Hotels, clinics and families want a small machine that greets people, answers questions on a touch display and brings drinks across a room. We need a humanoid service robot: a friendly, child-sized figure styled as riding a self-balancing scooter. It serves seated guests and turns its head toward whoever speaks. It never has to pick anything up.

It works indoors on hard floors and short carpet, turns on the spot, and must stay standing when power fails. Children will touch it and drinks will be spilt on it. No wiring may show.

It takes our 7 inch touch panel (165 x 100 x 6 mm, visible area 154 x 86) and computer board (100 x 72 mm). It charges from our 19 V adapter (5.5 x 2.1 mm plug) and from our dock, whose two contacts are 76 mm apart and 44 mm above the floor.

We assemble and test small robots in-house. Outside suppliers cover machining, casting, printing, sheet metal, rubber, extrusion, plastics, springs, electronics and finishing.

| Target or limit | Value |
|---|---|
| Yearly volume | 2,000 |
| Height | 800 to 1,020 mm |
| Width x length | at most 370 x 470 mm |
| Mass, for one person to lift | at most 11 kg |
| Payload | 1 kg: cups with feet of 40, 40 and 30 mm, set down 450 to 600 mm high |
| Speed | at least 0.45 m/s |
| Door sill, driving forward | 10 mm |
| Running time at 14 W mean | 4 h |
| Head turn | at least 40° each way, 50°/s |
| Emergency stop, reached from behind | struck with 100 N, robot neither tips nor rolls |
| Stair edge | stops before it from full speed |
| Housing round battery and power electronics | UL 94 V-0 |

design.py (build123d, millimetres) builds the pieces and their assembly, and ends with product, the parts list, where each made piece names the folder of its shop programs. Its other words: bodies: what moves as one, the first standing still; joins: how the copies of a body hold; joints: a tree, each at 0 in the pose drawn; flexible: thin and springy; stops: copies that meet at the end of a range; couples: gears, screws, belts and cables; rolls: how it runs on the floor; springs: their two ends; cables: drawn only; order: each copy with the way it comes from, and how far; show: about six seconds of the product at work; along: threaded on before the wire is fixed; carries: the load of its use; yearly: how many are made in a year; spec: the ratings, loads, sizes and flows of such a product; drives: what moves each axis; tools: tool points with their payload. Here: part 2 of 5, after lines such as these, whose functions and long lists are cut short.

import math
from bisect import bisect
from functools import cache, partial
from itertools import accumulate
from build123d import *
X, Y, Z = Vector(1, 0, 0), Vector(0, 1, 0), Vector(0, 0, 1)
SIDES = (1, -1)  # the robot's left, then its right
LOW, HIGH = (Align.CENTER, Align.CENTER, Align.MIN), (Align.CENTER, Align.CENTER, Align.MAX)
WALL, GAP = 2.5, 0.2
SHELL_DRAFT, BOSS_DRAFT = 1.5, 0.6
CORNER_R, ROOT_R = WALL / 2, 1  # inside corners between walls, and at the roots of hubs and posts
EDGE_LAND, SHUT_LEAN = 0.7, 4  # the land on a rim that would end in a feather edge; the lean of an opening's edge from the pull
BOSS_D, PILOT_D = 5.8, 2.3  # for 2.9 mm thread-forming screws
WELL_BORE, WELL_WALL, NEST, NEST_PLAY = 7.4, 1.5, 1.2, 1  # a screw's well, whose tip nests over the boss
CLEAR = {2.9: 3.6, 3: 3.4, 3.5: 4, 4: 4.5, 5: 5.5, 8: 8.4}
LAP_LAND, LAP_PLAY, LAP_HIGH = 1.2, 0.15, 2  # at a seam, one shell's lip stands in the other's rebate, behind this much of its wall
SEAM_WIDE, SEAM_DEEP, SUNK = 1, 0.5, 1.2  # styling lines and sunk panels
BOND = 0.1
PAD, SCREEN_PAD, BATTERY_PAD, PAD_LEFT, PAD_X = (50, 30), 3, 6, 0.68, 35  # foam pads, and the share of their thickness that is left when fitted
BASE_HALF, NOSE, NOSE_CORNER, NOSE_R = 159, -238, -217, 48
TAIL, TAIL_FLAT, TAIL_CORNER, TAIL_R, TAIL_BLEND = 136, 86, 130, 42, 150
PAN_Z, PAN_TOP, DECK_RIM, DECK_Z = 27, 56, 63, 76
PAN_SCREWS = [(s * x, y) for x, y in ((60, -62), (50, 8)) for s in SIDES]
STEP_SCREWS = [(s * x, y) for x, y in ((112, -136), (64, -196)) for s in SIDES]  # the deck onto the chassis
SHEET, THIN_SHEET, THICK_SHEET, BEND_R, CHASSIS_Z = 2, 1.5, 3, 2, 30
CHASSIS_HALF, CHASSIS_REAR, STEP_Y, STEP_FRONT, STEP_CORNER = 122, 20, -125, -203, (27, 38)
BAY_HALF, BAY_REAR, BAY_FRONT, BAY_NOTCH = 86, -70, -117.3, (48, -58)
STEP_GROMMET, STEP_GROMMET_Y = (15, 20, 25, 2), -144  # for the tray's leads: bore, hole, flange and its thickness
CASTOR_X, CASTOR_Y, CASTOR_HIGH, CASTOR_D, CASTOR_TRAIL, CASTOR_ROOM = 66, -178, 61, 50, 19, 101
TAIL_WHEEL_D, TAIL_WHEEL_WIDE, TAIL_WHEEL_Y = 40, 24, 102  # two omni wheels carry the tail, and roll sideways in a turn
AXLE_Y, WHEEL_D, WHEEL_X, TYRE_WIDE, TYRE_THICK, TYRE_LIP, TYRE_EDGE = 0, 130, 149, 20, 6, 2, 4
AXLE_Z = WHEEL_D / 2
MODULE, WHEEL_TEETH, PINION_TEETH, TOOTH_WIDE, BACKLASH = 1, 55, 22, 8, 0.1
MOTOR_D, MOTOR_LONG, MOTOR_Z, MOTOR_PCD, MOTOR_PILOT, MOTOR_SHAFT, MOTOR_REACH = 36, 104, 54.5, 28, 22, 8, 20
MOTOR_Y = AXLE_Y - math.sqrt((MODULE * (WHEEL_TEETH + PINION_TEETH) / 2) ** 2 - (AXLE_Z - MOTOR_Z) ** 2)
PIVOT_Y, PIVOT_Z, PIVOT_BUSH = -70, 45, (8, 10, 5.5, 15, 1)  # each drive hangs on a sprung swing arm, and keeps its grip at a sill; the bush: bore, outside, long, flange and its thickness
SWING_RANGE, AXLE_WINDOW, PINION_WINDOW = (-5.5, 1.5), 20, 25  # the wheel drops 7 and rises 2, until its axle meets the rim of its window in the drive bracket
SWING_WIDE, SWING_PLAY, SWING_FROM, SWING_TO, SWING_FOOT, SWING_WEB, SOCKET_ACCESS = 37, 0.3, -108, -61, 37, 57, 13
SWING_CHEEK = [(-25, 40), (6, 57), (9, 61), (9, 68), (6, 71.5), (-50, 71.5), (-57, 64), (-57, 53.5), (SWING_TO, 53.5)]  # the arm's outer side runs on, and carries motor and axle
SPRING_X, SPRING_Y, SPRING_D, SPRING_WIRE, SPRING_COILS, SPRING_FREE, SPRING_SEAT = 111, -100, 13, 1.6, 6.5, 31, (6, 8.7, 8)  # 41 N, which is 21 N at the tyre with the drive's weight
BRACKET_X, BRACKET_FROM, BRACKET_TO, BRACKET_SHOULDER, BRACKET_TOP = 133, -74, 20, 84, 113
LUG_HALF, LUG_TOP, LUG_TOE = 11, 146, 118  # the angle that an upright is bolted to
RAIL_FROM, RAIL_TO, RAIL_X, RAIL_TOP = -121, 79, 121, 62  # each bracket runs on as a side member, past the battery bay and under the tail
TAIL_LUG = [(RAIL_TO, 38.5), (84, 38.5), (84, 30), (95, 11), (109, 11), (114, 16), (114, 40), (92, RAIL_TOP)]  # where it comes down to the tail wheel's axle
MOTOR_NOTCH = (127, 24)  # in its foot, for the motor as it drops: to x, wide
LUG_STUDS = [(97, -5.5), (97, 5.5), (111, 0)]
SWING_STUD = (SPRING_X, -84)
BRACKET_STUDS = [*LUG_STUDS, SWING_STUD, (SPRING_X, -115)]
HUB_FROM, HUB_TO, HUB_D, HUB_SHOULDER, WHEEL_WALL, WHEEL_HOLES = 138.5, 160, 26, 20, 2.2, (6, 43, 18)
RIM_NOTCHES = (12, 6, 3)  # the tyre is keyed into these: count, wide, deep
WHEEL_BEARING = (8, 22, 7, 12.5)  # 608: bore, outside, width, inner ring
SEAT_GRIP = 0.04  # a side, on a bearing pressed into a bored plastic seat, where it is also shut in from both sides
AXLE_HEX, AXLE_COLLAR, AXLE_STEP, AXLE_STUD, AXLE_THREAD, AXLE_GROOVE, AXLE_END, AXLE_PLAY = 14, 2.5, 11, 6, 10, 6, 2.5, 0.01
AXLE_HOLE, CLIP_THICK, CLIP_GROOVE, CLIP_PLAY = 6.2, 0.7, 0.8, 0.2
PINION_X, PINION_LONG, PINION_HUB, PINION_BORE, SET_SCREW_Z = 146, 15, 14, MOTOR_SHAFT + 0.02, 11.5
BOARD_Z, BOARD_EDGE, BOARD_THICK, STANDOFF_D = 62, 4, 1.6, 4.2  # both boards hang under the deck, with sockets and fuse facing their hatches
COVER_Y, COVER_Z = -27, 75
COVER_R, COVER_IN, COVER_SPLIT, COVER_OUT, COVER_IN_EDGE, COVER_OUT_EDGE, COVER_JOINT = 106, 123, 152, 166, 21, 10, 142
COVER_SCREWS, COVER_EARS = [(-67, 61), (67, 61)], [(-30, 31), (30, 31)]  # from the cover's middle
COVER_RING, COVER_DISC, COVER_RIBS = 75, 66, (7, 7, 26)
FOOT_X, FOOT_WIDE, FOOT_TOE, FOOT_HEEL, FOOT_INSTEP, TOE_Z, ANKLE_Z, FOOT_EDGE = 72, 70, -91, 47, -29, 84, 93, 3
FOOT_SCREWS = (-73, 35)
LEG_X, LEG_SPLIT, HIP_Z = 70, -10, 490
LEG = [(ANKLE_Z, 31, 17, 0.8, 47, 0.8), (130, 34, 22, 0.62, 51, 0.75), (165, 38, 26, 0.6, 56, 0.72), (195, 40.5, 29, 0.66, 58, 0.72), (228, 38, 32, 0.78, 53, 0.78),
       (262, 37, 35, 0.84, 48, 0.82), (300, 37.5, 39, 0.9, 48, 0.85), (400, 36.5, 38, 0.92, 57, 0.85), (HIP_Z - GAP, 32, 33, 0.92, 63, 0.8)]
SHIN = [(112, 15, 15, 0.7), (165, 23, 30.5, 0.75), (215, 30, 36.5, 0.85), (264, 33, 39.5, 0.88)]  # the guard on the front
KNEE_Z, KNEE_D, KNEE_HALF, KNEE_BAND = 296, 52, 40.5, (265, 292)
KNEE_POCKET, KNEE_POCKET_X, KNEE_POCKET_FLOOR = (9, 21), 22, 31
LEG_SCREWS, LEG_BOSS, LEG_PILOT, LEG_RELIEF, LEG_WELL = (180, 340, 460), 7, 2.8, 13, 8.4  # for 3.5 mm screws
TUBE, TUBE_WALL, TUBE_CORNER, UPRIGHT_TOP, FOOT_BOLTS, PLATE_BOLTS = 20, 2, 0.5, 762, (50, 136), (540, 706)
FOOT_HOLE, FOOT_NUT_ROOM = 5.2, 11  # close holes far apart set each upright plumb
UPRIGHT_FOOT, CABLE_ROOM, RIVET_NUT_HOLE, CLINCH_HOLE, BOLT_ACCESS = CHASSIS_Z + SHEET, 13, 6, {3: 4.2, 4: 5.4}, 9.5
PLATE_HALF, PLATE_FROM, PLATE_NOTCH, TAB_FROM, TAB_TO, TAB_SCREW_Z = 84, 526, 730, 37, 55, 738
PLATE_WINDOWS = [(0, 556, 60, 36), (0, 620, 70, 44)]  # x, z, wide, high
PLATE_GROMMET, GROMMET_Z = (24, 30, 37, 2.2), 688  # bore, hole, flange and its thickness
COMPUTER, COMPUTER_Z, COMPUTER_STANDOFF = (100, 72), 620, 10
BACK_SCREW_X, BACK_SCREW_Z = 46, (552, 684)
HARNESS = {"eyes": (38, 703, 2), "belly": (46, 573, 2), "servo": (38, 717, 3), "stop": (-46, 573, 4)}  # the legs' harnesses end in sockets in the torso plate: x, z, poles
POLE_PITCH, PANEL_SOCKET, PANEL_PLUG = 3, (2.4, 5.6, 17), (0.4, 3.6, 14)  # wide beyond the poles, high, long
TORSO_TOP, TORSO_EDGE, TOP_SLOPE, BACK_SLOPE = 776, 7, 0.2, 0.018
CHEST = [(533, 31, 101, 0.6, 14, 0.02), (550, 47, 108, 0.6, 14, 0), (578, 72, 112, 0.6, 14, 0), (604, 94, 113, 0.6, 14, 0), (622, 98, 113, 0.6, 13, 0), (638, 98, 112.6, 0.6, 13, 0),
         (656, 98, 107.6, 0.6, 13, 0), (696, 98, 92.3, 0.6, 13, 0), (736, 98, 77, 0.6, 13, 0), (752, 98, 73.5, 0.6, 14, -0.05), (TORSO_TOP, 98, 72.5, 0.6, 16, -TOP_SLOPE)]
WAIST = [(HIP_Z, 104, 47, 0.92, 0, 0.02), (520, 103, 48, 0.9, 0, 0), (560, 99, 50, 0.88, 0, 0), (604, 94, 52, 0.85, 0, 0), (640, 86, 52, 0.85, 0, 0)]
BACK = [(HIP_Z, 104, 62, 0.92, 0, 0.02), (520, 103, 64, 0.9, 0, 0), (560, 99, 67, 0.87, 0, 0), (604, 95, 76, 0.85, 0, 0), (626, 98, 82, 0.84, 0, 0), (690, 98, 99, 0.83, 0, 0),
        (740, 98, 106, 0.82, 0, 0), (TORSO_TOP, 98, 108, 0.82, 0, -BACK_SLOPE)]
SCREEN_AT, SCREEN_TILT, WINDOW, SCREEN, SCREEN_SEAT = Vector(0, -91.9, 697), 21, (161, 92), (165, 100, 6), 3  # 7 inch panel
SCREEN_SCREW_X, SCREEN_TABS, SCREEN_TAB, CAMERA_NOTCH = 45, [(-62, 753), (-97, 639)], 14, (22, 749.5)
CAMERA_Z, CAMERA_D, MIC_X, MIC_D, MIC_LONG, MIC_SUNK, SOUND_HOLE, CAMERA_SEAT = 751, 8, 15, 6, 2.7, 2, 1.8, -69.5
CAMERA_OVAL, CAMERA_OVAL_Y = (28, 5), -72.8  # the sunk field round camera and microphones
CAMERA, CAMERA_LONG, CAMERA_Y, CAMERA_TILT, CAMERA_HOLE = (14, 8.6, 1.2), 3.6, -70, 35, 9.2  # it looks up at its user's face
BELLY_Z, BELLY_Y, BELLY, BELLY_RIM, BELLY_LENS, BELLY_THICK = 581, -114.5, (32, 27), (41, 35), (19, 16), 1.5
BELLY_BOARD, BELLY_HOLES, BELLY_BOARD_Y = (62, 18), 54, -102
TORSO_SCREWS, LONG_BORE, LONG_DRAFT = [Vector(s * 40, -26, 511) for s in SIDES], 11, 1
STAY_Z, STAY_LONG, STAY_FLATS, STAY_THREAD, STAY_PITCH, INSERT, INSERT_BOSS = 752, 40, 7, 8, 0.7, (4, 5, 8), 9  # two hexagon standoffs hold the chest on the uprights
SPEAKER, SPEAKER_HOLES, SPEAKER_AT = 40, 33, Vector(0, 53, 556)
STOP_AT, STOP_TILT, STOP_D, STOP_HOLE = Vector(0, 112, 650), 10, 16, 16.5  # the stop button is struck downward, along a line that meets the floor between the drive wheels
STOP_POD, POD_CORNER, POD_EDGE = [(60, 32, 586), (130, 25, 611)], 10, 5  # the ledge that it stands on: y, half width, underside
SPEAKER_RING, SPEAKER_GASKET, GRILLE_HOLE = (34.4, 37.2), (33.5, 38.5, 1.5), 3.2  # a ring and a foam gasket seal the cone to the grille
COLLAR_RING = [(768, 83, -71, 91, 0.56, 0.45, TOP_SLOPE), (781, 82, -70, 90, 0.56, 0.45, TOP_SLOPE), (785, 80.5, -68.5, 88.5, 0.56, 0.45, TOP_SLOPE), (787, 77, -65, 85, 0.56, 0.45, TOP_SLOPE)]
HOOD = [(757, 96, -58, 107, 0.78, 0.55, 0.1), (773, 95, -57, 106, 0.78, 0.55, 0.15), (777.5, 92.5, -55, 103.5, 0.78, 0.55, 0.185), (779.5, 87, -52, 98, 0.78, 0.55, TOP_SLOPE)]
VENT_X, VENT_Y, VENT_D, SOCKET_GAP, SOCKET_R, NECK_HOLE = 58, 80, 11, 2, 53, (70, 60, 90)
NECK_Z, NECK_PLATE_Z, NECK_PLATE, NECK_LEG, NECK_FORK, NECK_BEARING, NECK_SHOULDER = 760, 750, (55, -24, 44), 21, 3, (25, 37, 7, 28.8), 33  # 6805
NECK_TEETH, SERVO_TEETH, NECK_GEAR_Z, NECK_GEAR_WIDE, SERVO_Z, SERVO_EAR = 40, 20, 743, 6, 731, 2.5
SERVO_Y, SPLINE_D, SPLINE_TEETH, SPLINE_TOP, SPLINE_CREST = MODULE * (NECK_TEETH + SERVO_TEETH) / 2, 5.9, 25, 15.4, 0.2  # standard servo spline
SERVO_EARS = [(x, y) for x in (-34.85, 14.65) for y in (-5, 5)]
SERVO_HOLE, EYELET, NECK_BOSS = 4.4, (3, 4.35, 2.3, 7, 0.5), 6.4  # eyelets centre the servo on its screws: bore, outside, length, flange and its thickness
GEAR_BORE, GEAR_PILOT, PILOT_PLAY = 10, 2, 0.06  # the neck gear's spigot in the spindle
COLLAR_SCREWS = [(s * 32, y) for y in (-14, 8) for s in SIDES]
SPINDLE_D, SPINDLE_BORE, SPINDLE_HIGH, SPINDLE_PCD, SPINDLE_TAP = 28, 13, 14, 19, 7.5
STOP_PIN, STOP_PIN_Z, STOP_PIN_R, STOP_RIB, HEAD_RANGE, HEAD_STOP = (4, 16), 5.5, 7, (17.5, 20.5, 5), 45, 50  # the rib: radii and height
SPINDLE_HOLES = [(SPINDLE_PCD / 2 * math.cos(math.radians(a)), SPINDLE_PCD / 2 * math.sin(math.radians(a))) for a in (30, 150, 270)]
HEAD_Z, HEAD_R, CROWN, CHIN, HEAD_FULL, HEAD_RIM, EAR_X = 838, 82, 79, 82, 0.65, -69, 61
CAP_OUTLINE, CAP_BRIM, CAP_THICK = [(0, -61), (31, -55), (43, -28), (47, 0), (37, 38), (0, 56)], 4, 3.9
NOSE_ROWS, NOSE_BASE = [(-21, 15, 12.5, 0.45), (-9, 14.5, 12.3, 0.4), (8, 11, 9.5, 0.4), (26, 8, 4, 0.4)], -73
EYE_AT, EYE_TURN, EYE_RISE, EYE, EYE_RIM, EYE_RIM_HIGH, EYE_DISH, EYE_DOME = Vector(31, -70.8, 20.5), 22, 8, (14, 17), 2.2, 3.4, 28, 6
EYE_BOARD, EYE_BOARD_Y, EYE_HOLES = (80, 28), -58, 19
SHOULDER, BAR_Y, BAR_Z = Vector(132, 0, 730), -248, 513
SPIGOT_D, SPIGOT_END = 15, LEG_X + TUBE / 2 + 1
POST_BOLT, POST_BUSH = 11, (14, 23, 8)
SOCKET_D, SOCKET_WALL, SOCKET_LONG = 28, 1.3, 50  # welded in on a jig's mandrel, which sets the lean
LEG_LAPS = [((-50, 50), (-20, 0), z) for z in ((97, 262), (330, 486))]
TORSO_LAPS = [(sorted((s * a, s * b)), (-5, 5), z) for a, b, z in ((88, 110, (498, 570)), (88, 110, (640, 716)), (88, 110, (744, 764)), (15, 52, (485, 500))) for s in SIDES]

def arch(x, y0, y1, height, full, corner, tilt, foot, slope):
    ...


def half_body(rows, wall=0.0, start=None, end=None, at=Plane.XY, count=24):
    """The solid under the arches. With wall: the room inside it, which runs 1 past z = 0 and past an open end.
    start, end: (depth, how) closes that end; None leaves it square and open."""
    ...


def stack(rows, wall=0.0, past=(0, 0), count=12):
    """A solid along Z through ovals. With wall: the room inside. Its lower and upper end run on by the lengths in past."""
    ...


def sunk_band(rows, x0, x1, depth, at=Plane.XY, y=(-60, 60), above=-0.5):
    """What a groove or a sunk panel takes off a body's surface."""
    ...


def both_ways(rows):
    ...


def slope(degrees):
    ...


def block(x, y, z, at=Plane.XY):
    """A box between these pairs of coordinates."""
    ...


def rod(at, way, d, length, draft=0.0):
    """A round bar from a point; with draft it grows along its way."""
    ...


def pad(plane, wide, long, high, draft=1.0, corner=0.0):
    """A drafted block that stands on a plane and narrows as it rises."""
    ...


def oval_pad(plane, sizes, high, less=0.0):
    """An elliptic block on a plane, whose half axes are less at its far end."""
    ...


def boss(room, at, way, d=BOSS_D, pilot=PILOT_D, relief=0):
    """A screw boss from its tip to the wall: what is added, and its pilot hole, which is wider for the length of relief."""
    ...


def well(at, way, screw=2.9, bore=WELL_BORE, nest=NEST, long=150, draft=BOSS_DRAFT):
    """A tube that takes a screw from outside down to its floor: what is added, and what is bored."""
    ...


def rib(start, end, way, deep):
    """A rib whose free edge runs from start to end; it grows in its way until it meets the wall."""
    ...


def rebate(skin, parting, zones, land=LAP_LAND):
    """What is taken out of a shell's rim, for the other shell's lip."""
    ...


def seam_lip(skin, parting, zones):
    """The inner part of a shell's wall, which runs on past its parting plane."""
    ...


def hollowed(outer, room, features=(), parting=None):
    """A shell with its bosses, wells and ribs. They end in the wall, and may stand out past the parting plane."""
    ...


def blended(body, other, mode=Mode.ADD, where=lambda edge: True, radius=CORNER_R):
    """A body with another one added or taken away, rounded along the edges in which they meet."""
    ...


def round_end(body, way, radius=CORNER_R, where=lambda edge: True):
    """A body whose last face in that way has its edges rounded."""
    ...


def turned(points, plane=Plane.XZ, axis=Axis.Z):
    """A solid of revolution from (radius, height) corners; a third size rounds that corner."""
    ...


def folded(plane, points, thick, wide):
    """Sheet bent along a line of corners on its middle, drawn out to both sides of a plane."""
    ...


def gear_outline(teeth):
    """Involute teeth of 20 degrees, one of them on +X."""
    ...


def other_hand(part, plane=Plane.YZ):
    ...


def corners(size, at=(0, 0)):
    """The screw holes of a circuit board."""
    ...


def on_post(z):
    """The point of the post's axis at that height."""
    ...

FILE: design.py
# ---------------------------------------------------------------- wheel covers: z outward from the robot's middle, y up


def cover_skin(face, edge, foot, wall, draft=SHELL_DRAFT):
    """A drum from the covers' split to a face, cut off level at the height of foot."""
    way = math.copysign(1, face - COVER_SPLIT)
    with BuildPart() as skin:
        add(rod((0, 0, COVER_SPLIT - way * bool(wall)), Z * way, 2 * (COVER_R - wall), abs(face - COVER_SPLIT) - wall + bool(wall), -draft))
        fillet(skin.edges().group_by(Axis((0, 0, 0), Z * way))[-1], edge - wall)
        split(bisect_by=Plane((0, foot - COVER_Z - bool(wall), 0), z_dir=Y), keep=Keep.TOP)
    return skin.part


def inner_cover_skin(wall=0.0):
    return cover_skin(COVER_IN, COVER_IN_EDGE, DECK_Z, wall)


def outer_cover_skin(wall=0.0):
    return cover_skin(COVER_OUT, COVER_OUT_EDGE, PAN_Z, wall)


def make_inner_wheel_cover():
    room = inner_cover_skin(WALL)
    bosses = [boss(room, (*at, z), -Z) for spots, z in ((COVER_SCREWS, COVER_JOINT), (COVER_EARS, BRACKET_X)) for at in spots]
    with BuildPart() as cover:
        add(hollowed(inner_cover_skin(), room, bosses))
    return cover.part


def make_outer_wheel_cover():
    count, pitch, long = COVER_RIBS
    with BuildPart() as cover:
        add(hollowed(outer_cover_skin(), outer_cover_skin(WALL), [well((*at, COVER_JOINT), Z) for at in COVER_SCREWS], Plane.XY.offset(COVER_SPLIT)))
        with BuildSketch(Plane.XY.offset(COVER_OUT)):
            Circle(COVER_RING)
            Circle(COVER_DISC, mode=Mode.SUBTRACT)
            with Locations((0, -long / 4)):
                with GridLocations(pitch, 0, count, 1):
                    SlotOverall(long, pitch / 2, rotation=90)
        extrude(amount=-0.8, mode=Mode.SUBTRACT)
    return cover.part


# ---------------------------------------------------------------- chassis

STUDS = [(s * x, y) for s in SIDES for x, y in BRACKET_STUDS]
SOCKET_HOLE = SOCKET_D + 0.7
CHASSIS_HOLES = [([(s * CASTOR_X, CASTOR_Y) for s in SIDES], CLEAR[8]), ([(0, on_post(CASTOR_HIGH + SHEET / 2).Y)], SOCKET_HOLE), (STUDS, 4), (PAN_SCREWS, CLINCH_HOLE[4]), (STEP_SCREWS, CLEAR[2.9]),
                 ([(s * SPRING_X, SPRING_Y) for s in SIDES], SPRING_SEAT[1]), ([(0, STEP_GROMMET_Y)], STEP_GROMMET[1])]
CHASSIS_SIDE = [(0, STEP_FRONT), (CHASSIS_HALF - STEP_CORNER[0], STEP_FRONT), (CHASSIS_HALF, STEP_FRONT + STEP_CORNER[1]), (CHASSIS_HALF, CHASSIS_REAR), (0, CHASSIS_REAR)]
BAY_SIDE = [(0, BAY_FRONT), (BAY_HALF, BAY_FRONT), (BAY_HALF, BAY_REAR), (BAY_NOTCH[0], BAY_REAR), BAY_NOTCH, (0, BAY_NOTCH[1])]


def make_chassis():
    low, high = CHASSIS_Z + SHEET / 2, CASTOR_HIGH + SHEET / 2
    with BuildPart() as chassis:
        add(folded(Plane.YZ, [(TAIL, low), (STEP_Y, low), (STEP_Y, high), (NOSE, high)], SHEET, 2 * BASE_HALF))
        with BuildSketch():
            Polygon(*CHASSIS_SIDE, align=None)
            Polygon(*BAY_SIDE, align=None, mode=Mode.SUBTRACT)
            mirror(about=Plane.YZ)
            for spots, d in CHASSIS_HOLES:
                with Locations(*spots):
                    Circle(d / 2, mode=Mode.SUBTRACT)
        extrude(amount=DECK_Z, mode=Mode.INTERSECT)
    return chassis.part


PIVOT = Axis((0, PIVOT_Y, PIVOT_Z), X)
SWING_OUT = BRACKET_X - AXLE_COLLAR - PIVOT_BUSH[4]
SWING_IN, MOTOR_X, SWING_TOP = SWING_OUT - SWING_WIDE, SWING_OUT - THICK_SHEET, SWING_WEB + THICK_SHEET
MOTOR_HOLES = [(MOTOR_Y + a * MOTOR_PCD / 8 ** 0.5, MOTOR_Z + b * MOTOR_PCD / 8 ** 0.5) for a in SIDES for b in SIDES]
CHEEK_HOLES = [(AXLE_Y, AXLE_Z, AXLE_HOLE), (MOTOR_Y, MOTOR_Z, MOTOR_PILOT + GAP)]
WEB_HOLES = [(SPRING_X, SPRING_Y, SPRING_SEAT[1]), (*SWING_STUD, SOCKET_ACCESS)]


def make_left_swing_arm():
    t = THICK_SHEET
    inner, outer, web = SWING_IN + t / 2, SWING_OUT - t / 2, SWING_WEB + t / 2
    with BuildPart() as arm:
        add(folded(Plane.XZ.offset(-(SWING_FROM + SWING_TO) / 2), [(inner, SWING_FOOT), (inner, web), (outer, web), (outer, SWING_FOOT)], t, SWING_TO - SWING_FROM))
        with BuildSketch(Plane.YZ.offset(MOTOR_X)):
            Polygon((SWING_TO, SWING_FOOT), *SWING_CHEEK, align=None)
        extrude(amount=t)
        add([rod((MOTOR_X, y, z), X, d, t) for y, z, d in (*CHEEK_HOLES, *((*at, CLEAR[3]) for at in MOTOR_HOLES))], mode=Mode.SUBTRACT)
        add([rod((x, y, SWING_WEB), Z, d, t) for x, y, d in WEB_HOLES], mode=Mode.SUBTRACT)
        add(rod((SWING_IN, PIVOT_Y, PIVOT_Z), X, PIVOT_BUSH[1], SWING_WIDE), mode=Mode.SUBTRACT)
    return arm.part


def make_right_swing_arm():
    return other_hand(make_left_swing_arm())


SPRING_FOOT = CHASSIS_Z + SHEET


def make_swing_arm_spring():
    return ring(SPRING_D - 2 * SPRING_WIRE, SPRING_D, SWING_WEB - SPRING_FOOT)


MID_SWING = Vector(0, AXLE_Y - PIVOT_Y, AXLE_Z - PIVOT_Z).rotate(Axis.X, sum(SWING_RANGE) / 2) + PIVOT.position
FLANGE_HOLES = [(MID_SWING.Y, MID_SWING.Z, AXLE_WINDOW), (MOTOR_Y, MOTOR_Z, PINION_WINDOW), (TAIL_WHEEL_Y, TAIL_WHEEL_D / 2, AXLE_HOLE), *((COVER_Y + y, COVER_Z + z, CLEAR[2.9]) for y, z in COVER_EARS)]
FLANGE_TOP = [*TAIL_LUG, (BRACKET_TO, RAIL_TOP), (BRACKET_TO, BRACKET_SHOULDER), (COVER_Y + COVER_EARS[1][0] + 7, BRACKET_TOP), (COVER_Y + COVER_EARS[0][0] - 7, BRACKET_TOP),
              (BRACKET_FROM, BRACKET_SHOULDER), (BRACKET_FROM, RAIL_TOP), (RAIL_FROM, RAIL_TOP)]
LUG_X = LEG_X + TUBE / 2
BRACKET_IN, BRACKET_OUT = LUG_X + THICK_SHEET, BRACKET_X + THICK_SHEET
NOTCH_FROM, NOTCH_TO = (MOTOR_Y - s * MOTOR_NOTCH[1] / 2 for s in SIDES)
BRACKET_FOOT = [(LUG_STUDS[0][0], RAIL_FROM), (LUG_STUDS[0][0], NOTCH_FROM), (MOTOR_NOTCH[0], NOTCH_FROM), (MOTOR_NOTCH[0], NOTCH_TO), (BRACKET_IN, NOTCH_TO),
                (BRACKET_IN, BRACKET_TO), (RAIL_X, BRACKET_TO), (RAIL_X, RAIL_TO)]  # its inner edge
FOOT_HOLES = [*((*at, CLEAR[4]) for at in BRACKET_STUDS), (SPRING_X, SPRING_Y, SPRING_D + 2)]
LUG_Z = UPRIGHT_FOOT + THICK_SHEET


def make_left_drive_bracket():
    t, knee = THICK_SHEET, TAIL_LUG[0][1]
    low, flange = UPRIGHT_FOOT + t / 2, BRACKET_X + t / 2
    with BuildPart() as bracket:
        add(folded(Plane.XZ, [(LUG_X, low), (flange, low), (flange, knee)], t, -2 * RAIL_FROM))
        with BuildSketch():
            Polygon((BASE_HALF, RAIL_FROM), *BRACKET_FOOT, (BASE_HALF, RAIL_TO), align=None)
        extrude(amount=knee, dir=Z, mode=Mode.INTERSECT)
        with BuildSketch(Plane.YZ.offset(BRACKET_X)):
            Polygon((RAIL_FROM, knee), *FLANGE_TOP, align=None)
        extrude(amount=t)
        add([rod((BRACKET_X, y, z), X, d, t) for y, z, d in (*FLANGE_HOLES, (PIVOT_Y, PIVOT_Z, AXLE_HOLE))], mode=Mode.SUBTRACT)
        add([rod((x, y, UPRIGHT_FOOT), Z, d, t) for x, y, d in FOOT_HOLES], mode=Mode.SUBTRACT)
    return bracket.part


def make_leg_bracket():
    low, lug = LUG_Z + THICK_SHEET / 2, LUG_X + THICK_SHEET / 2
    with BuildPart() as bracket:
        add(folded(Plane.XZ, [(lug, LUG_TOP), (lug, low), (LUG_TOE, low)], THICK_SHEET, 2 * LUG_HALF))
        add([rod((LUG_X, 0, z), X, FOOT_HOLE, THICK_SHEET) for z in FOOT_BOLTS], mode=Mode.SUBTRACT)
        add([rod((*at, LUG_Z), Z, CLEAR[4], THICK_SHEET) for at in LUG_STUDS], mode=Mode.SUBTRACT)
    return bracket.part


def make_right_drive_bracket():
    return other_hand(make_left_drive_bracket())


def make_post_socket():
    with BuildPart() as socket:
        Cylinder(SOCKET_D / 2, SOCKET_LONG, align=LOW)
        Cylinder(SOCKET_D / 2 - SOCKET_WALL, SOCKET_LONG, align=LOW, mode=Mode.SUBTRACT)
        add(rod((0, -SOCKET_D, POST_BOLT), Y, CLEAR[5], 2 * SOCKET_D), mode=Mode.SUBTRACT)
    return socket.part


def clip_groove(d, outside, z):
    """DIN 6799 groove, from height z up."""
    return turned([(d / 2, z), (outside, z), (outside, z + CLIP_GROOVE), (d / 2, z + CLIP_GROOVE)])


STUB_JOURNAL = (HUB_FROM - SWING_OUT, HUB_TO - SWING_OUT)
PIVOT_JOURNAL = (AXLE_COLLAR, AXLE_COLLAR + SWING_WIDE + SWING_PLAY + 2 * PIVOT_BUSH[4])
TAIL_JOURNAL = (AXLE_COLLAR, AXLE_COLLAR + TAIL_WHEEL_WIDE + CLIP_PLAY)


def collared_axle(start, end):
    """The hexagon collar seats at z = 0, over a threaded stud; the journal runs from start to end, where a clip closes it."""
    with BuildPart() as axle:
        with BuildSketch():
            RegularPolygon(AXLE_HEX / 2, 6, major_radius=False)
        extrude(amount=AXLE_COLLAR)
        Cylinder(AXLE_STUD / 2, AXLE_THREAD, align=HIGH)
        Cylinder(AXLE_STEP / 2, start, align=LOW)
        Cylinder((WHEEL_BEARING[0] - AXLE_PLAY) / 2, end + AXLE_END, align=LOW)
        chamfer(axle.edges().group_by(Axis.Z)[0] + axle.edges().group_by(Axis.Z)[-1], 0.5)
        add(clip_groove(AXLE_GROOVE, AXLE_STEP, end + CLIP_PLAY), mode=Mode.SUBTRACT)
    return axle.part


def make_stub_axle():
    return collared_axle(*STUB_JOURNAL)


def make_swing_arm_pin():
    return collared_axle(*PIVOT_JOURNAL)


def make_tail_axle():
    return collared_axle(*TAIL_JOURNAL)


# ---------------------------------------------------------------- drive: z along the axle from the robot's middle

RIM_R, RIM_FROM, RIM_TO = WHEEL_D / 2 - TYRE_THICK, WHEEL_X - TYRE_WIDE / 2 + TYRE_LIP, WHEEL_X + TYRE_WIDE / 2 - TYRE_LIP
GEAR_TO, DRUM_R = HUB_FROM + TOOTH_WIDE, MODULE * (WHEEL_TEETH / 2 + 1) + 0.1


def make_pinion():
    with BuildPart() as pinion:
        extrude(gear_outline(PINION_TEETH), amount=TOOTH_WIDE, dir=Z)
        Cylinder(PINION_HUB / 2, PINION_LONG, align=LOW)
        with Locations(-Plane.XY):
            CounterSinkHole(PINION_BORE / 2, PINION_BORE / 2 + 0.4, counter_sink_angle=90)
        add(rod((0, 0, SET_SCREW_Z), X, 3, PINION_HUB), mode=Mode.SUBTRACT)
    return pinion.part


def rim_notches():
    count, wide, deep = RIM_NOTCHES
    return [Rot(0, 0, 360 * (k + 0.5) / count) * pad(Plane((RIM_R - WHEEL_WALL / 2, 0, RIM_FROM - 0.5)), 3 * WHEEL_WALL, wide, deep + 0.5, 3) for k in range(count)]


def make_wheel():
    t, hub, seat, wide, lean = WHEEL_WALL, HUB_D / 2, WHEEL_BEARING[1] / 2 - SEAT_GRIP, WHEEL_BEARING[2], 0.2
    web, ring, r = RIM_TO - t, MODULE * (WHEEL_TEETH / 2 - 1.25) - t, CORNER_R
    count, radius, d = WHEEL_HOLES
    with BuildPart() as wheel:
        extrude(Pos(0, 0, HUB_FROM) * gear_outline(WHEEL_TEETH), amount=TOOTH_WIDE, dir=Z)
        add(round_end(rod((0, 0, GEAR_TO), -Z, 2 * ring, TOOTH_WIDE, 1), Z, r), mode=Mode.SUBTRACT)
        add(turned([(seat + 0.4, HUB_FROM), (hub - lean, HUB_FROM), (hub, GEAR_TO, r), (DRUM_R, GEAR_TO), (DRUM_R + lean, web, r), (RIM_R - t - lean, web, r), (RIM_R - t, RIM_FROM), (RIM_R - lean, RIM_FROM),
                    (RIM_R, RIM_TO), (DRUM_R - t + lean, RIM_TO, r + t), (DRUM_R - t, GEAR_TO + t, r), (hub, GEAR_TO + t, r), (hub - lean, HUB_TO), (seat + 0.4, HUB_TO), (seat, HUB_TO - 0.4), (seat, HUB_TO - wide),
                    (HUB_SHOULDER / 2 + 0.1, HUB_TO - wide), (HUB_SHOULDER / 2, HUB_FROM + wide), (seat, HUB_FROM + wide), (seat, HUB_FROM + 0.4)]))
        with BuildSketch(Plane.XY.offset(web)):
            with PolarLocations(radius, count):
                Circle(d / 2)
        extrude(amount=t, mode=Mode.SUBTRACT)
        add(rim_notches(), mode=Mode.SUBTRACT)
    return wheel.part


def make_tyre():
    lip, r, lean = RIM_R - WHEEL_WALL + 0.6, WHEEL_D / 2, 0.2
    with BuildPart() as tyre:
        with BuildSketch(Plane.XZ) as section:
            Polygon((lip, RIM_FROM - TYRE_LIP), (r - 0.5, RIM_FROM - TYRE_LIP), (r, WHEEL_X), (r - 0.5, RIM_TO + TYRE_LIP), (lip, RIM_TO + TYRE_LIP),
                    (lip, RIM_TO), (RIM_R, RIM_TO), (RIM_R - lean, RIM_FROM), (lip, RIM_FROM), align=None)
            fillet(section.vertices().group_by(Axis.X)[-2], TYRE_EDGE)
        revolve(axis=Axis.Z)
        add([notch & turned([(lip, RIM_FROM - 1), (RIM_R + 1, RIM_FROM - 1), (RIM_R + 1, WHEEL_X), (lip + lean, WHEEL_X), (lip, RIM_FROM)]) for notch in rim_notches()])
    return tyre.part


# ---------------------------------------------------------------- legs and feet


def foot_skin(wall=0.0):
    with BuildPart() as skin:
        with BuildSketch(Plane.XY.offset(DECK_Z - bool(wall))):
            with Locations((0, (FOOT_TOE + FOOT_HEEL) / 2)):
                RectangleRounded(FOOT_WIDE - 2 * wall, FOOT_HEEL - FOOT_TOE - 2 * wall, 7 - wall)
        extrude(amount=ANKLE_Z - DECK_Z - wall + bool(wall), taper=3)
        split(bisect_by=Plane((0, FOOT_INSTEP, ANKLE_Z - wall), z_dir=(0, TOE_Z - ANKLE_Z, FOOT_INSTEP - FOOT_TOE)), keep=Keep.BOTTOM)
        fillet([e for e in skin.edges() if e.bounding_box().min.Z > TOE_Z - wall - 1 and not (e.length > 40 and abs(e.center().Y - FOOT_INSTEP) < 1)], FOOT_EDGE - wall)
    return skin.part


def upright_way(x, side, z0, z1):
    """The opening for an upright, for the lug and nuts on that side of it, and for the cables behind it."""
    return block((x - side * (TUBE / 2 + 0.5), x + side * (TUBE / 2 + FOOT_NUT_ROOM)), (-LUG_HALF - 0.5, TUBE / 2 + CABLE_ROOM), (z0, z1))


def make_foot():
    room = foot_skin(WALL)
    with BuildPart() as foot:
        add(hollowed(foot_skin(), room, [boss(room, (0, y, DECK_Z), Z) for y in FOOT_SCREWS]))
        add([upright_way(s * (LEG_X - FOOT_X), s, ANKLE_Z - 5, ANKLE_Z + 1) for s in SIDES], mode=Mode.SUBTRACT)
    return foot.part


def leg_plane(side):
    """The parting plane of a leg, looking at its front (-1) or back (1)."""
    return Plane((0, LEG_SPLIT, 0), Z, Y * side)


def leg_rows(side):
    return both_ways([(r[0], r[1], *(r[4:6] if side > 0 else r[2:4])) for r in LEG])


@cache
def leg_skin(side, wall=0.0):
    at = leg_plane(side)
    with BuildPart() as knee:
        add(rod((-KNEE_HALF, LEG_SPLIT, KNEE_Z), X, KNEE_D - 2 * wall, 2 * KNEE_HALF))
        add(pad(at.offset(-bool(wall)).shift_origin(Vector(0, LEG_SPLIT - side * bool(wall), KNEE_Z)), 2 * KNEE_D, 2 * (KNEE_HALF - wall) - 0.1, KNEE_D, 3), mode=Mode.INTERSECT)
    with BuildPart() as skin:
        add(half_body(leg_rows(side), wall, at=at, count=20))
        add(knee.part)
        if side < 0:
            add(half_body(both_ways(SHIN), wall, end=(4, "flat"), at=at, count=12))
    return skin.part


def knee_pockets(wall=0.0):
    """The hollows at both ends of the knee's band; with wall, their backs."""
    floors = [Plane((s * KNEE_POCKET_X, LEG_SPLIT - KNEE_POCKET_FLOOR + wall, sum(KNEE_BAND) / 2), X, -Y) for s in SIDES]
    return [pad(floor, *(size + 1.4 * wall for size in KNEE_POCKET), 12, -8, 2 + 0.7 * wall) for floor in floors]


def make_leg_front():
    room = leg_skin(-1, WALL)
    bosses = [boss(room, (0, LEG_SPLIT, z), -Y, LEG_BOSS, LEG_PILOT, LEG_RELIEF) for z in LEG_SCREWS]
    ribs = [rib((-KNEE_HALF, LEG_SPLIT - LEG_RELIEF, z), (KNEE_HALF, LEG_SPLIT - LEG_RELIEF, z), -Y, 30) for z in LEG_SCREWS]
    with BuildPart() as front:
        add(hollowed(leg_skin(-1), room, [(knee_pockets(WALL), knee_pockets()), *bosses, *ribs]))
        add(seam_lip(partial(leg_skin, -1), leg_plane(-1), LEG_LAPS))
        add(sunk_band(leg_rows(-1), *KNEE_BAND, SUNK, leg_plane(-1), (-30, 30), 20), mode=Mode.SUBTRACT)
    return front.part

def leg_rebate(land=LAP_LAND):
    return rebate(partial(leg_skin, 1), leg_plane(1), LEG_LAPS, land)


def make_leg_back():
    wells = [well((0, TUBE / 2, z), Y, 3.5, LEG_WELL, 0) for z in LEG_SCREWS]
    ribs = [rib((-KNEE_HALF, TUBE / 2 + CABLE_ROOM, z), (KNEE_HALF, TUBE / 2 + CABLE_ROOM, z), Y, 35) for z in LEG_SCREWS]
    with BuildPart() as back:
        add(hollowed(leg_skin(1), [leg_skin(1, WALL), *leg_rebate()], wells + ribs))
    return back.part


# ---------------------------------------------------------------- frame

PLATE_Y, TAB_SCREW_X = TUBE / 2 + SHEET, (TAB_FROM + TAB_TO) / 2
PLATE_SIDE = [(0, PLATE_FROM), (PLATE_HALF, PLATE_FROM), (PLATE_HALF, PLATE_NOTCH - 12), (TAB_TO, PLATE_NOTCH - 12), (TAB_TO, NECK_PLATE_Z), (TAB_FROM, NECK_PLATE_Z), (TAB_FROM, PLATE_NOTCH), (0, PLATE_NOTCH)]
BACK_SCREWS = [(s * BACK_SCREW_X, z) for z in BACK_SCREW_Z for s in SIDES]
TAB_SCREWS = [(s * TAB_SCREW_X, TAB_SCREW_Z) for s in SIDES]
PLATE_HOLES = [([(s * LEG_X, z) for z in PLATE_BOLTS for s in SIDES], CLEAR[5]), (BACK_SCREWS + TAB_SCREWS, CLINCH_HOLE[4]), (corners(COMPUTER, (0, COMPUTER_Z)), STANDOFF_D),
               ([(0, GROMMET_Z)], PLATE_GROMMET[1])]
BOLT_SEATS = [*((X, z, FOOT_HOLE) for z in FOOT_BOLTS), *((Y, z, CLEAR[5]) for z in PLATE_BOLTS), (-Y, STAY_Z, CLEAR[4])]  # each bolt's head passes one wall and bears inside the other
UPRIGHT_HOLES = [*((side * way, z, d, TUBE / 2) for side, z, hole in BOLT_SEATS for way, d in ((1, hole), (-1, BOLT_ACCESS))), *((Y, z, CLEAR[3.5], TUBE) for z in LEG_SCREWS),
                 (X, SHOULDER.Z, RIVET_NUT_HOLE, TUBE / 2)]  # side, height, size, depth


def make_left_upright():
    with BuildPart() as upright:
        with BuildSketch(Plane.XY.offset(UPRIGHT_FOOT)):
            RectangleRounded(TUBE, TUBE, TUBE_CORNER)
            Rectangle(TUBE - 2 * TUBE_WALL, TUBE - 2 * TUBE_WALL, mode=Mode.SUBTRACT)
        extrude(amount=UPRIGHT_TOP - UPRIGHT_FOOT)
        add([rod(side * (TUBE / 2) + Z * z, -side, d, deep) for side, z, d, deep in UPRIGHT_HOLES], mode=Mode.SUBTRACT)
    return upright.part


def make_right_upright():
    return other_hand(make_left_upright())


def make_torso_plate():
    with BuildPart() as plate:
        with BuildSketch(Plane.XZ.offset(-PLATE_Y)):
            Polygon(*PLATE_SIDE, align=None)
            mirror(about=Plane.YZ)
            for x, z, wide, high in PLATE_WINDOWS:
                with Locations((x, z)):
                    RectangleRounded(wide, high, 6, mode=Mode.SUBTRACT)
            for x, z, poles in HARNESS.values():
                with Locations((x, z)):
                    Rectangle(poles * POLE_PITCH + PANEL_SOCKET[0] + GAP, PANEL_SOCKET[1] + GAP, mode=Mode.SUBTRACT)
            for spots, d in PLATE_HOLES:
                with Locations(*spots):
                    Circle(d / 2, mode=Mode.SUBTRACT)
        extrude(amount=SHEET)
    return plate.part


# ---------------------------------------------------------------- torso

SCREEN_FACE = Plane(SCREEN_AT, X, (-Y).rotate(Axis.X, -SCREEN_TILT))
CAMERA_FACE = Plane((0, CAMERA_Y, CAMERA_Z), X, (-Y).rotate(Axis.X, -CAMERA_TILT)).offset(-CAMERA_LONG / 2)  # the front of its board
STOP_FACE = Plane(STOP_AT, X, Z.rotate(Axis.X, -STOP_TILT))
STAYS = [Vector(s * LEG_X, -TUBE / 2 - STAY_LONG, STAY_Z) for s in SIDES]
SPEAKER_SCREWS = [SPEAKER_AT + Vector(a, 0, b) * (SPEAKER_HOLES / 2) for a in SIDES for b in SIDES]
GRILLE = [(x, z) for x in range(-15, 16, 5) for z in range(-15, 16, 5) if math.hypot(x, z) <= 15]


def facing(side, y=0.0, z=0.0):
    """An upright plane that looks forward (-1) or back (1)."""
    return Plane((0, y, z), X, Y * side)


def off_seam(edge):
    return abs(edge.center().Y) > WALL


def torso_half(rows, side, wall, start, end, count):
    return half_body(both_ways(rows), wall, start, end, Plane((0, 0, 0), Z, Y * side), count)


@cache
def front_skin(wall=0.0):
    edge = (TORSO_EDGE, "flat")
    belly = oval_pad(facing(-1, BELLY_Y + 12 + 1.4 * wall, BELLY_Z), [size - 0.4 * wall for size in BELLY_RIM], 12, 6.5)
    with BuildPart() as skin:
        add(torso_half(CHEST, -1, wall, edge, edge, 36))
        for body in (torso_half(WAIST, -1, wall, (4, "flat"), None, 16), round_end(belly, -Y) if wall == WALL else belly):
            add(body)
            if not wall:
                fillet(skin.edges(Select.NEW).filter_by(off_seam), CORNER_R)
        if wall:
            add(over_torso(-wall - GAP), mode=Mode.SUBTRACT)
        if wall == WALL:
            fillet(skin.edges(Select.NEW).filter_by(off_seam), CORNER_R)
    return skin.part


def stop_pod(wall=0.0):
    with BuildPart() as pod:
        for y, half, under in STOP_POD:
            top = STOP_AT.Z - (y - wall - STOP_AT.Y) * slope(STOP_TILT)
            with BuildSketch(facing(1, y - wall, (top + under) / 2)):
                RectangleRounded(2 * (half - wall), top - under - 2 * wall / STOP_FACE.z_dir.Z, POD_CORNER - wall)
        loft(ruled=True)
        fillet(pod.edges().group_by(Axis.Y)[-1], POD_EDGE - wall)
    return pod.part


@cache
def back_skin(wall=0.0):
    with BuildPart() as skin:
        add(torso_half(BACK, 1, wall, (4, "flat"), (TORSO_EDGE, "flat"), 30))
        add(stop_pod(wall))
        if not wall:
            fillet(skin.edges(Select.NEW), CORNER_R)
    return skin.part


def over_torso(gap):
    """All that lies more than gap above the torso's top."""
    z = TORSO_TOP + gap
    with BuildPart() as above:
        with BuildSketch(Plane.YZ):
            Polygon((-120, z - 120 * TOP_SLOPE), (0, z), (150, z), (150, HEAD_Z), (-120, HEAD_Z), align=None)
        extrude(amount=BASE_HALF, both=True)
    return above.part


def torso_notches():
    """The openings that both shells share: uprights, shoulders and neck."""
    half, front, rear = NECK_HOLE
    arches = [Plane((0, 0, 0), Z, Y * side) * arch(TORSO_TOP - 22, -half, half, deep, 0.64, 0, 0, 0, slope(SHUT_LEAN)) for side, deep in ((-1, front), (1, rear))]
    neck = Solid.extrude(Face(Wire([e for wire in arches for e in wire.edges().filter_by(off_seam)])), Z * 30) & over_torso(-4.5)
    shoulders = [rod((s * (LEG_X + 20), 0, SHOULDER.Z), X * s, SPIGOT_D + 1.5, 20) for s in SIDES]
    legs = [pad(Plane((s * LEG_X, 0, HIP_Z + 1), X, Y * side), TUBE + 3.5, 11, TUBE / 2 + deep, 3) for s in SIDES for side, deep in ((-1, 0.5), (1, CABLE_ROOM))]
    return [neck, *shoulders, *legs]


def through_screen(wide, high, depth, long, draft):
    """A rectangle at a depth behind the screen's face, drawn out to the front; it widens by its draft."""
    at, grow = SCREEN_FACE.offset(-depth), abs(long) * slope(draft)
    return Solid.make_loft([at * Wire.make_rect(wide, high), Pos(0, -long, 0) * (at * Wire.make_rect(wide + 2 * grow, high + 2 * grow))], ruled=True)


def camera_seat():
    """The pad behind the sunk field, with a slanted seat for the camera and pockets for the microphones."""
    (wide, high), half = (size + 1 for size in CAMERA_OVAL), CAMERA[0] / 2
    field = block((-wide, wide), (CAMERA_SEAT, CAMERA_SEAT - 6), (CAMERA_Z - high, CAMERA_Z + high))
    cheeks = block((-half, half), (CAMERA_SEAT - 1, CAMERA_SEAT + WALL), (CAMERA_Z - high, CAMERA_Z + WALL)).split(CAMERA_FACE, Keep.TOP)
    notch = block((-half - GAP, half + GAP), (CAMERA_SEAT - 3, CAMERA_SEAT + 1), (CAMERA_Z - high, CAMERA_Z)).split(CAMERA_FACE, Keep.BOTTOM)
    holes = [rod((x, CAMERA_SEAT + 4, CAMERA_Z), -Y, d, 12, -BOSS_DRAFT) for x, d in ((0, CAMERA_HOLE), (MIC_X, SOUND_HOLE), (-MIC_X, SOUND_HOLE))]
    return [field, cheeks], [notch, *holes, *(rod((s * MIC_X, CAMERA_SEAT, CAMERA_Z), -Y, MIC_D + BOND, MIC_SUNK) for s in SIDES)]


def camera_field(deeper=0.0):
    return oval_pad(facing(-1, CAMERA_OVAL_Y + deeper, CAMERA_Z), [size + deeper for size in CAMERA_OVAL], 4, -0.5)


def torso_rebate(land=LAP_LAND):
    return rebate(front_skin, facing(-1), TORSO_LAPS, land)


def make_torso_front():
    room = round_end(front_skin(WALL), -Z, where=off_seam)
    seat = ([through_screen(SCREEN[0] + 2, SCREEN[1] + 2, SCREEN_SEAT, 6, 2)], [through_screen(*WINDOW, SCREEN_SEAT + 0.1, 10, 8)])
    bosses = [boss(room, at, -Y) for at in TORSO_SCREWS] + [boss(room, at, -Y, INSERT_BOSS, INSERT[1]) for at in STAYS]
    bosses += [boss(room, (s * SCREEN_SCREW_X, y, z), -Y) for y, z in SCREEN_TABS for s in SIDES]
    bosses += [boss(room, (s * BELLY_HOLES / 2, BELLY_BOARD_Y, BELLY_Z), -Y) for s in SIDES]
    with BuildPart() as front:
        add(hollowed(front_skin(), [room, *torso_rebate()], [seat, camera_seat(), *bosses]))
        add(camera_field(), mode=Mode.SUBTRACT)
        add([rod(at, -Y, *INSERT[1:]) for at in STAYS], mode=Mode.SUBTRACT)
        add(oval_pad(facing(1, BELLY_Y - 1, BELLY_Z), [size + GAP for size in BELLY], BELLY_THICK + 1), mode=Mode.SUBTRACT)
        add(oval_pad(facing(1, BELLY_Y, BELLY_Z), [size + 3 for size in BELLY_LENS], 5), mode=Mode.SUBTRACT)
        add(torso_notches(), mode=Mode.SUBTRACT)
    return front.part


def back_wells():
    """Where each well's floor lies, its screw and its nest."""
    return [(at, 2.9, NEST) for at in TORSO_SCREWS] + [(Vector(x, PLATE_Y, z), 4, 0) for x, z in BACK_SCREWS]


def back_moulding():
    room = round_end(back_skin(WALL), -Z, where=off_seam)
    wells = [well(at, Y, screw, LONG_BORE, nest, 170, LONG_DRAFT) for at, screw, nest in back_wells()]
    mouth = SPEAKER_AT + Y * SPEAKER_GASKET[2] * PAD_LEFT
    baffle = [rod(mouth, Y, SPEAKER_RING[1], 20, BOSS_DRAFT).cut(rod(mouth, Y, SPEAKER_RING[0], 20, -BOSS_DRAFT))], []
    with BuildPart() as back:
        add(hollowed(back_skin(), room, [*wells, baffle, *(boss(room, at, Y) for at in SPEAKER_SCREWS)], facing(1)))
        add(seam_lip(back_skin, facing(1), TORSO_LAPS))
        add([rod(SPEAKER_AT + Vector(x, 0, z), Y, GRILLE_HOLE, 20) for x, z in GRILLE], mode=Mode.SUBTRACT)
        add(torso_notches(), mode=Mode.SUBTRACT)
    return back.part


def make_torso_back():
    with BuildPart() as back:
        add(back_moulding())
        add(rod(STOP_FACE.offset(1).origin, -STOP_FACE.z_dir, STOP_HOLE, WALL + 2), mode=Mode.SUBTRACT)
    return back.part


def screen_bracket_line():
    """The middle of the sheet, from its lower tab to its upper one."""
    on_slope = SCREEN_FACE.offset(-SCREEN_SEAT - SCREEN[2] - SCREEN_PAD * PAD_LEFT - THIN_SHEET / 2).origin
    (y1, z1), (y0, z0) = [(y + THIN_SHEET / 2, z) for y, z in SCREEN_TABS]
    knee = lambda y: (y, on_slope.Z + (y - on_slope.Y) / slope(SCREEN_TILT))
    return [(y0, z0 - 5), knee(y0), knee(y1), (y1, z1 + 5)]


def make_screen_bracket():
    with BuildPart() as bracket:
        add(folded(Plane.YZ, screen_bracket_line(), THIN_SHEET, 2 * SCREEN_SCREW_X + SCREEN_TAB))
        add([rod((s * SCREEN_SCREW_X, y, z), Y, CLEAR[2.9], THIN_SHEET) for y, z in SCREEN_TABS for s in SIDES], mode=Mode.SUBTRACT)
        add(block((-CAMERA_NOTCH[0], CAMERA_NOTCH[0]), (CAMERA_SEAT, 0), (CAMERA_NOTCH[1], TORSO_TOP)), mode=Mode.SUBTRACT)
    return bracket.part


def make_belly_surround():
    with BuildPart() as surround:
        with BuildSketch():
            Ellipse(*BELLY)
            Ellipse(*(size + BOND for size in BELLY_LENS), mode=Mode.SUBTRACT)
        extrude(amount=BELLY_THICK)
    return surround.part


def make_belly_lens():
    with BuildPart() as lens:
        add(oval_pad(Plane.XY, BELLY_LENS, BELLY_THICK + 0.4, 0.1))
        add(oval_pad(-Plane.XY, [size + 2.5 for size in BELLY_LENS], 1.2))  # its flange is bonded behind the surround
    return lens.part


# ---------------------------------------------------------------- collar and neck


def head_skin(wall=0.0, seam=Y):
    """The whole head about its middle, its surface lowered by wall."""
    r, top, bottom = HEAD_R - wall, CROWN - wall, wall - CHIN
    with BuildPart() as skin:
        with BuildSketch(Plane((0, 0, 0), seam, seam.cross(Z))):
            with BuildLine():
                for z in (top, bottom):
                    Bezier((r, 0), (r, z * HEAD_FULL), (r * HEAD_FULL, z), (0, z))
                Line((0, bottom), (0, top))
            make_face()
        revolve(axis=Axis.Z)
    return skin.part


def head_socket(wall=0.0):
    """The bowl that the head turns in; with wall, its outside."""
    floor = NECK_Z + WALL - wall
    with BuildPart() as socket:
        add(Pos(0, 0, HEAD_Z) * head_skin(-SOCKET_GAP - wall))
        add(rod((0, 0, floor), Z, 2 * (SOCKET_R + wall), 20, 5))
        add(block((-100, 100), (-100, 100), (floor, HEAD_Z - 20)), mode=Mode.INTERSECT)
        for k, radius in ((1, CORNER_R + WALL - wall), (0, CORNER_R + wall)):  # its knee, then its floor's edge
            fillet(socket.edges().filter_by(lambda e: e.bounding_box().size.Z < BOND).group_by(Axis.Z, tol_digits=1)[k], radius)
    return socket.part


@cache
def collar_skin(wall=0.0):
    lower = lambda rows: [(r[0] - wall * (k > 0), r[1] - wall, r[2] + wall, r[3] - wall, *r[4:]) for k, r in enumerate(rows)]
    with BuildPart() as skin:
        for rows in (COLLAR_RING, HOOD):
            add(stack(lower(rows), count=5))
        if not wall:
            fillet(skin.edges(Select.NEW), CORNER_R)
    return skin.part


def stop_rib():
    """A wall round the spindle, whose two ends stop the pin."""
    inner, outer, high = STOP_RIB
    floor, lean = NECK_Z + WALL, high * slope(BOSS_DRAFT)
    flank = lambda s, r: Vector(-s * STOP_PIN[0] / 2, r).rotate(Axis.Z, s * HEAD_STOP)
    with BuildPart() as stop:
        add(turned([(inner, floor - 1), (outer + WALL, floor - 1), (outer + WALL, floor), (outer, floor, CORNER_R), (outer - lean, floor + high), (inner + lean, floor + high)]))
        with BuildSketch(Plane.XY.offset(floor)):
            Polygon(flank(1, inner / 2), flank(-1, inner / 2), flank(-1, 2 * outer), flank(1, 2 * outer), align=None)
        extrude(amount=high, taper=-BOSS_DRAFT, mode=Mode.SUBTRACT)
    return stop.part


def make_collar():
    under_ring = lambda edge: (edge @ 0.5).Z > TORSO_TOP + TOP_SLOPE * (edge @ 0.5).Y
    with BuildPart() as collar:
        add(collar_skin())
        add(over_torso(GAP), mode=Mode.INTERSECT)
        add(blended(collar_skin(WALL), head_socket(WALL), Mode.SUBTRACT, under_ring), mode=Mode.SUBTRACT)
        add(head_socket(WALL).cut(over_torso(GAP)))
        add(head_socket(), mode=Mode.SUBTRACT)
        add(stop_rib())
        add([rod((x, y, NECK_Z), Z, d, WALL) for x, y, d in ((0, 0, NECK_SHOULDER), *((*at, CLEAR[2.9]) for at in COLLAR_SCREWS))], mode=Mode.SUBTRACT)
        add([rod((s * VENT_X, VENT_Y, TORSO_TOP + 8), Z, VENT_D, 25) for s in SIDES], mode=Mode.SUBTRACT)
    return collar.part


def neck_moulding():
    half, front, rear = NECK_PLATE
    top, seat, ears = NECK_PLATE_Z + WALL, NECK_Z - NECK_BEARING[2], [(x, SERVO_Y + y) for x, y in SERVO_EARS]
    with BuildPart() as bracket:
        with BuildSketch(Plane.XY.offset(NECK_PLATE_Z)):
            Polygon((-half, -8), (-30, front), (30, front), (half, -8), (half, PLATE_Y + 12), (22, rear), (-42, rear), (-half, PLATE_Y + 12), align=None)
        extrude(amount=WALL, taper=2)
        add(rod((0, 0, NECK_Z), -Z, NECK_BEARING[1] + 2 * WALL, NECK_Z - top, 1))
        add([rod((*at, NECK_Z), -Z, NECK_BOSS, NECK_Z - top, BOSS_DRAFT) for at in COLLAR_SCREWS])
        add([rod((*at, SERVO_Z + SERVO_EAR), Z, NECK_BOSS, NECK_PLATE_Z - SERVO_Z - SERVO_EAR, BOSS_DRAFT) for at in ears])
        for x, _ in TAB_SCREWS:  # forks that straddle the torso plate's tabs
            for y, thick, long in ((PLATE_Y + NECK_FORK / 2, NECK_FORK, NECK_LEG), (TUBE / 2 - BOND - 1, 2, 6)):
                add(pad(Plane((x, y, NECK_PLATE_Z), X, -Z), TAB_TO - TAB_FROM - 4, thick, long, BOSS_DRAFT))
        roots = [e for face in bracket.faces().filter_by(Plane.XY) for wire in face.inner_wires() for e in wire.edges()]
        in_fork = lambda e: e.geom_type == GeomType.LINE and TUBE / 2 - 1.5 < e.center().Y < PLATE_Y + NECK_FORK - 0.5
        fillet([e for e in roots if not in_fork(e)], CORNER_R)
        add(turned([(0, NECK_PLATE_Z), (NECK_SHOULDER / 2, NECK_PLATE_Z), (NECK_SHOULDER / 2, seat), (NECK_BEARING[1] / 2 - SEAT_GRIP, seat), (NECK_BEARING[1] / 2 - SEAT_GRIP, NECK_Z - 0.5), (NECK_BEARING[1] / 2 + 0.5, NECK_Z), (0, NECK_Z)]), mode=Mode.SUBTRACT)
        add(rod((0, SERVO_Y, NECK_PLATE_Z), Z, 9, WALL), mode=Mode.SUBTRACT)
        add([rod((*at, NECK_Z), -Z, PILOT_D + 0.1, NECK_Z - NECK_PLATE_Z - 1.5, -BOSS_DRAFT) for at in COLLAR_SCREWS], mode=Mode.SUBTRACT)
        add([rod((*at, SERVO_Z + SERVO_EAR), Z, PILOT_D + 0.1, NECK_PLATE_Z - SERVO_Z - SERVO_EAR, -BOSS_DRAFT) for at in ears], mode=Mode.SUBTRACT)
    return bracket.part


def make_neck_bracket():
    with BuildPart() as bracket:
        add(neck_moulding())
        add([rod((x, PLATE_Y, z), Y, CLEAR[4], NECK_FORK) for x, z in TAB_SCREWS], mode=Mode.SUBTRACT)
    return bracket.part


SPINDLE_FOOT, SPINDLE_JOURNAL = BOND - NECK_BEARING[2], NECK_BEARING[0] - 0.01


def make_spindle():
    """z = 0 is its shoulder, on the bearing."""
    r, big, bore = SPINDLE_JOURNAL / 2, SPINDLE_D / 2, SPINDLE_BORE / 2
    with BuildPart() as spindle:
        add(turned([(bore, SPINDLE_FOOT), (r - 0.5, SPINDLE_FOOT), (r, SPINDLE_FOOT + 0.5), (r, 0), (big, 0), (big, SPINDLE_HIGH), (bore, SPINDLE_HIGH)]))
        add([rod((*at, z), way, 3, SPINDLE_TAP) for at in SPINDLE_HOLES for z, way in ((SPINDLE_FOOT, Z), (SPINDLE_HIGH, -Z))], mode=Mode.SUBTRACT)
        add([rod((*at, SPINDLE_FOOT), Z, 2.5, SPINDLE_HIGH - SPINDLE_FOOT) for at in SPINDLE_HOLES], mode=Mode.SUBTRACT)
        add(rod((0, 0, STOP_PIN_Z), Y, STOP_PIN[0] - 0.02, SPINDLE_D), mode=Mode.SUBTRACT)
    return spindle.part


def make_neck_gear():
    """z = 0 is the underside of its teeth."""
    t, top, ring, hub = 2.2, NECK_Z - NECK_BEARING[2] - NECK_GEAR_Z, MODULE * (NECK_TEETH / 2 - 1.25) - 2.2, NECK_BEARING[3] / 2 - 0.1
    pilot = (SPINDLE_BORE - PILOT_PLAY) / 2
    with BuildPart() as gear:
        extrude(gear_outline(NECK_TEETH), amount=NECK_GEAR_WIDE, dir=Z)
        add(turned([(0, 0), (hub + 0.2, 0), (hub, top), (pilot, top), (pilot, top + GEAR_PILOT - 0.4), (pilot - 0.4, top + GEAR_PILOT), (0, top + GEAR_PILOT)]))
        add(turned([(0, 0), (ring + 0.1, 0), (ring, NECK_GEAR_WIDE - t), (hub - 1.7, NECK_GEAR_WIDE - t), (hub - 1.8, top - WALL), (0, top - WALL)]), mode=Mode.SUBTRACT)
        add([rod((x, y, 0), Z, d, top + GEAR_PILOT) for x, y, d in ((0, 0, GEAR_BORE), *((*at, CLEAR[3]) for at in SPINDLE_HOLES))], mode=Mode.SUBTRACT)
    return gear.part


def spline(play=0.0):
    """The 25 serrations of a standard servo's output, with their rounded crests."""
    with BuildSketch() as section:
        Polygon(*(Vector(SPLINE_D / 2 + play - 0.25 * (k % 2), 0).rotate(Axis.Z, 180 * k / SPLINE_TEETH) for k in range(2 * SPLINE_TEETH)), align=None)
        fillet(section.vertices().sort_by_distance((0, 0, 0))[SPLINE_TEETH:], SPLINE_CREST)
    return section.face()


def make_servo_pinion():
    seat = SERVO_Z + SPLINE_TOP - NECK_GEAR_Z
    with BuildPart() as pinion:
        extrude(gear_outline(SERVO_TEETH), amount=NECK_GEAR_WIDE, dir=Z)
        extrude(spline(0.02), amount=seat, dir=Z, mode=Mode.SUBTRACT)
        add(turned([(4.8, 0), (7.2, 0), (7, seat + 0.4, ROOT_R), (5, seat + 0.4, ROOT_R)]), mode=Mode.SUBTRACT)
        Cylinder(CLEAR[3] / 2, NECK_GEAR_WIDE, align=LOW, mode=Mode.SUBTRACT)
    return pinion.part


# ---------------------------------------------------------------- head, about its middle

EYE_SEATS = [Plane((s * EYE_AT.X, EYE_AT.Y, EYE_AT.Z), X.rotate(Axis.Z, s * EYE_TURN), (-Y).rotate(Axis.X, -EYE_RISE).rotate(Axis.Z, s * EYE_TURN)) for s in SIDES]
EYE_SCREWS = [Vector(0, EYE_BOARD_Y, EYE_AT.Z + s * EYE_HOLES / 2) for s in SIDES]
FRAME_FOOT = NECK_Z + SPINDLE_HIGH - HEAD_Z


def upright_oval(plane, wide, high, long, more=0.0):
    """An ellipse that is taller than wide, drawn out from a plane; at its far end its half axes are larger by more."""
    return oval_pad(Plane(plane.origin, plane.y_dir, plane.z_dir), (high, wide), long, -more)


def cap_outline(grow=0.0):
    with BuildSketch() as outline:
        with BuildLine():
            Line(*CAP_OUTLINE[:2])
            Spline(*CAP_OUTLINE[1:4], tangents=((0.55, 1), (slope(SHUT_LEAN), 1)))
            Spline(*CAP_OUTLINE[3:], tangents=((-slope(SHUT_LEAN), 1), (-1, 0)))
            mirror(about=Plane.YZ)
        make_face()
    return outline.sketch.scale(1 + grow / CAP_OUTLINE[3][0], about=(0, 0, 0))


def cap_way(grow=0.0, draft=0.0):
    """What the cap takes of the crown."""
    return Solid.make_loft([Pos(0, 0, CROWN / 2 + h) * cap_outline(grow - h * slope(draft)).wire() for h in (0, CROWN)], ruled=True)


def between_ears(side):
    """The room of the face (-1) or of the back of the head (1)."""
    return pad(facing(side, 0, HEAD_RIM + HEAD_R), 2 * EAR_X, 2 * HEAD_R, 2 * HEAD_R, BOSS_DRAFT)


def rim_lands(side):
    """What blunts the inner edges of the face (-1) or of the back (1) round the ears and the neck."""
    room, lands = head_skin(WALL - EDGE_LAND, Y * -side), []
    for way, far in ((X, EAR_X), (-X, EAR_X), (-Z, -HEAD_RIM)):
        rim = room & (Plane(way * (far - GAP), z_dir=way) * Face.make_rect(4 * HEAD_R, 4 * HEAD_R))
        lands.append(Solid.extrude(Pos(way * -WALL) * rim.face(), way * 2 * WALL))
    return lands


@cache
def face_skin(wall=0.0):
    with BuildPart() as skin:
        add(head_skin(wall))
        add(half_body(both_ways(NOSE_ROWS), wall, start=(7, "dome"), at=Plane((0, NOSE_BASE, 0), Z, -Y), count=14))
    return skin.part


def eye_dish(seat, wall=0.0):
    """The hollow that an eye stands in; with wall, its back."""
    return upright_oval(seat.offset(-wall), *(size + EYE_RIM + 0.5 + 0.6 * wall for size in EYE), 9, 9 * slope(EYE_DISH))
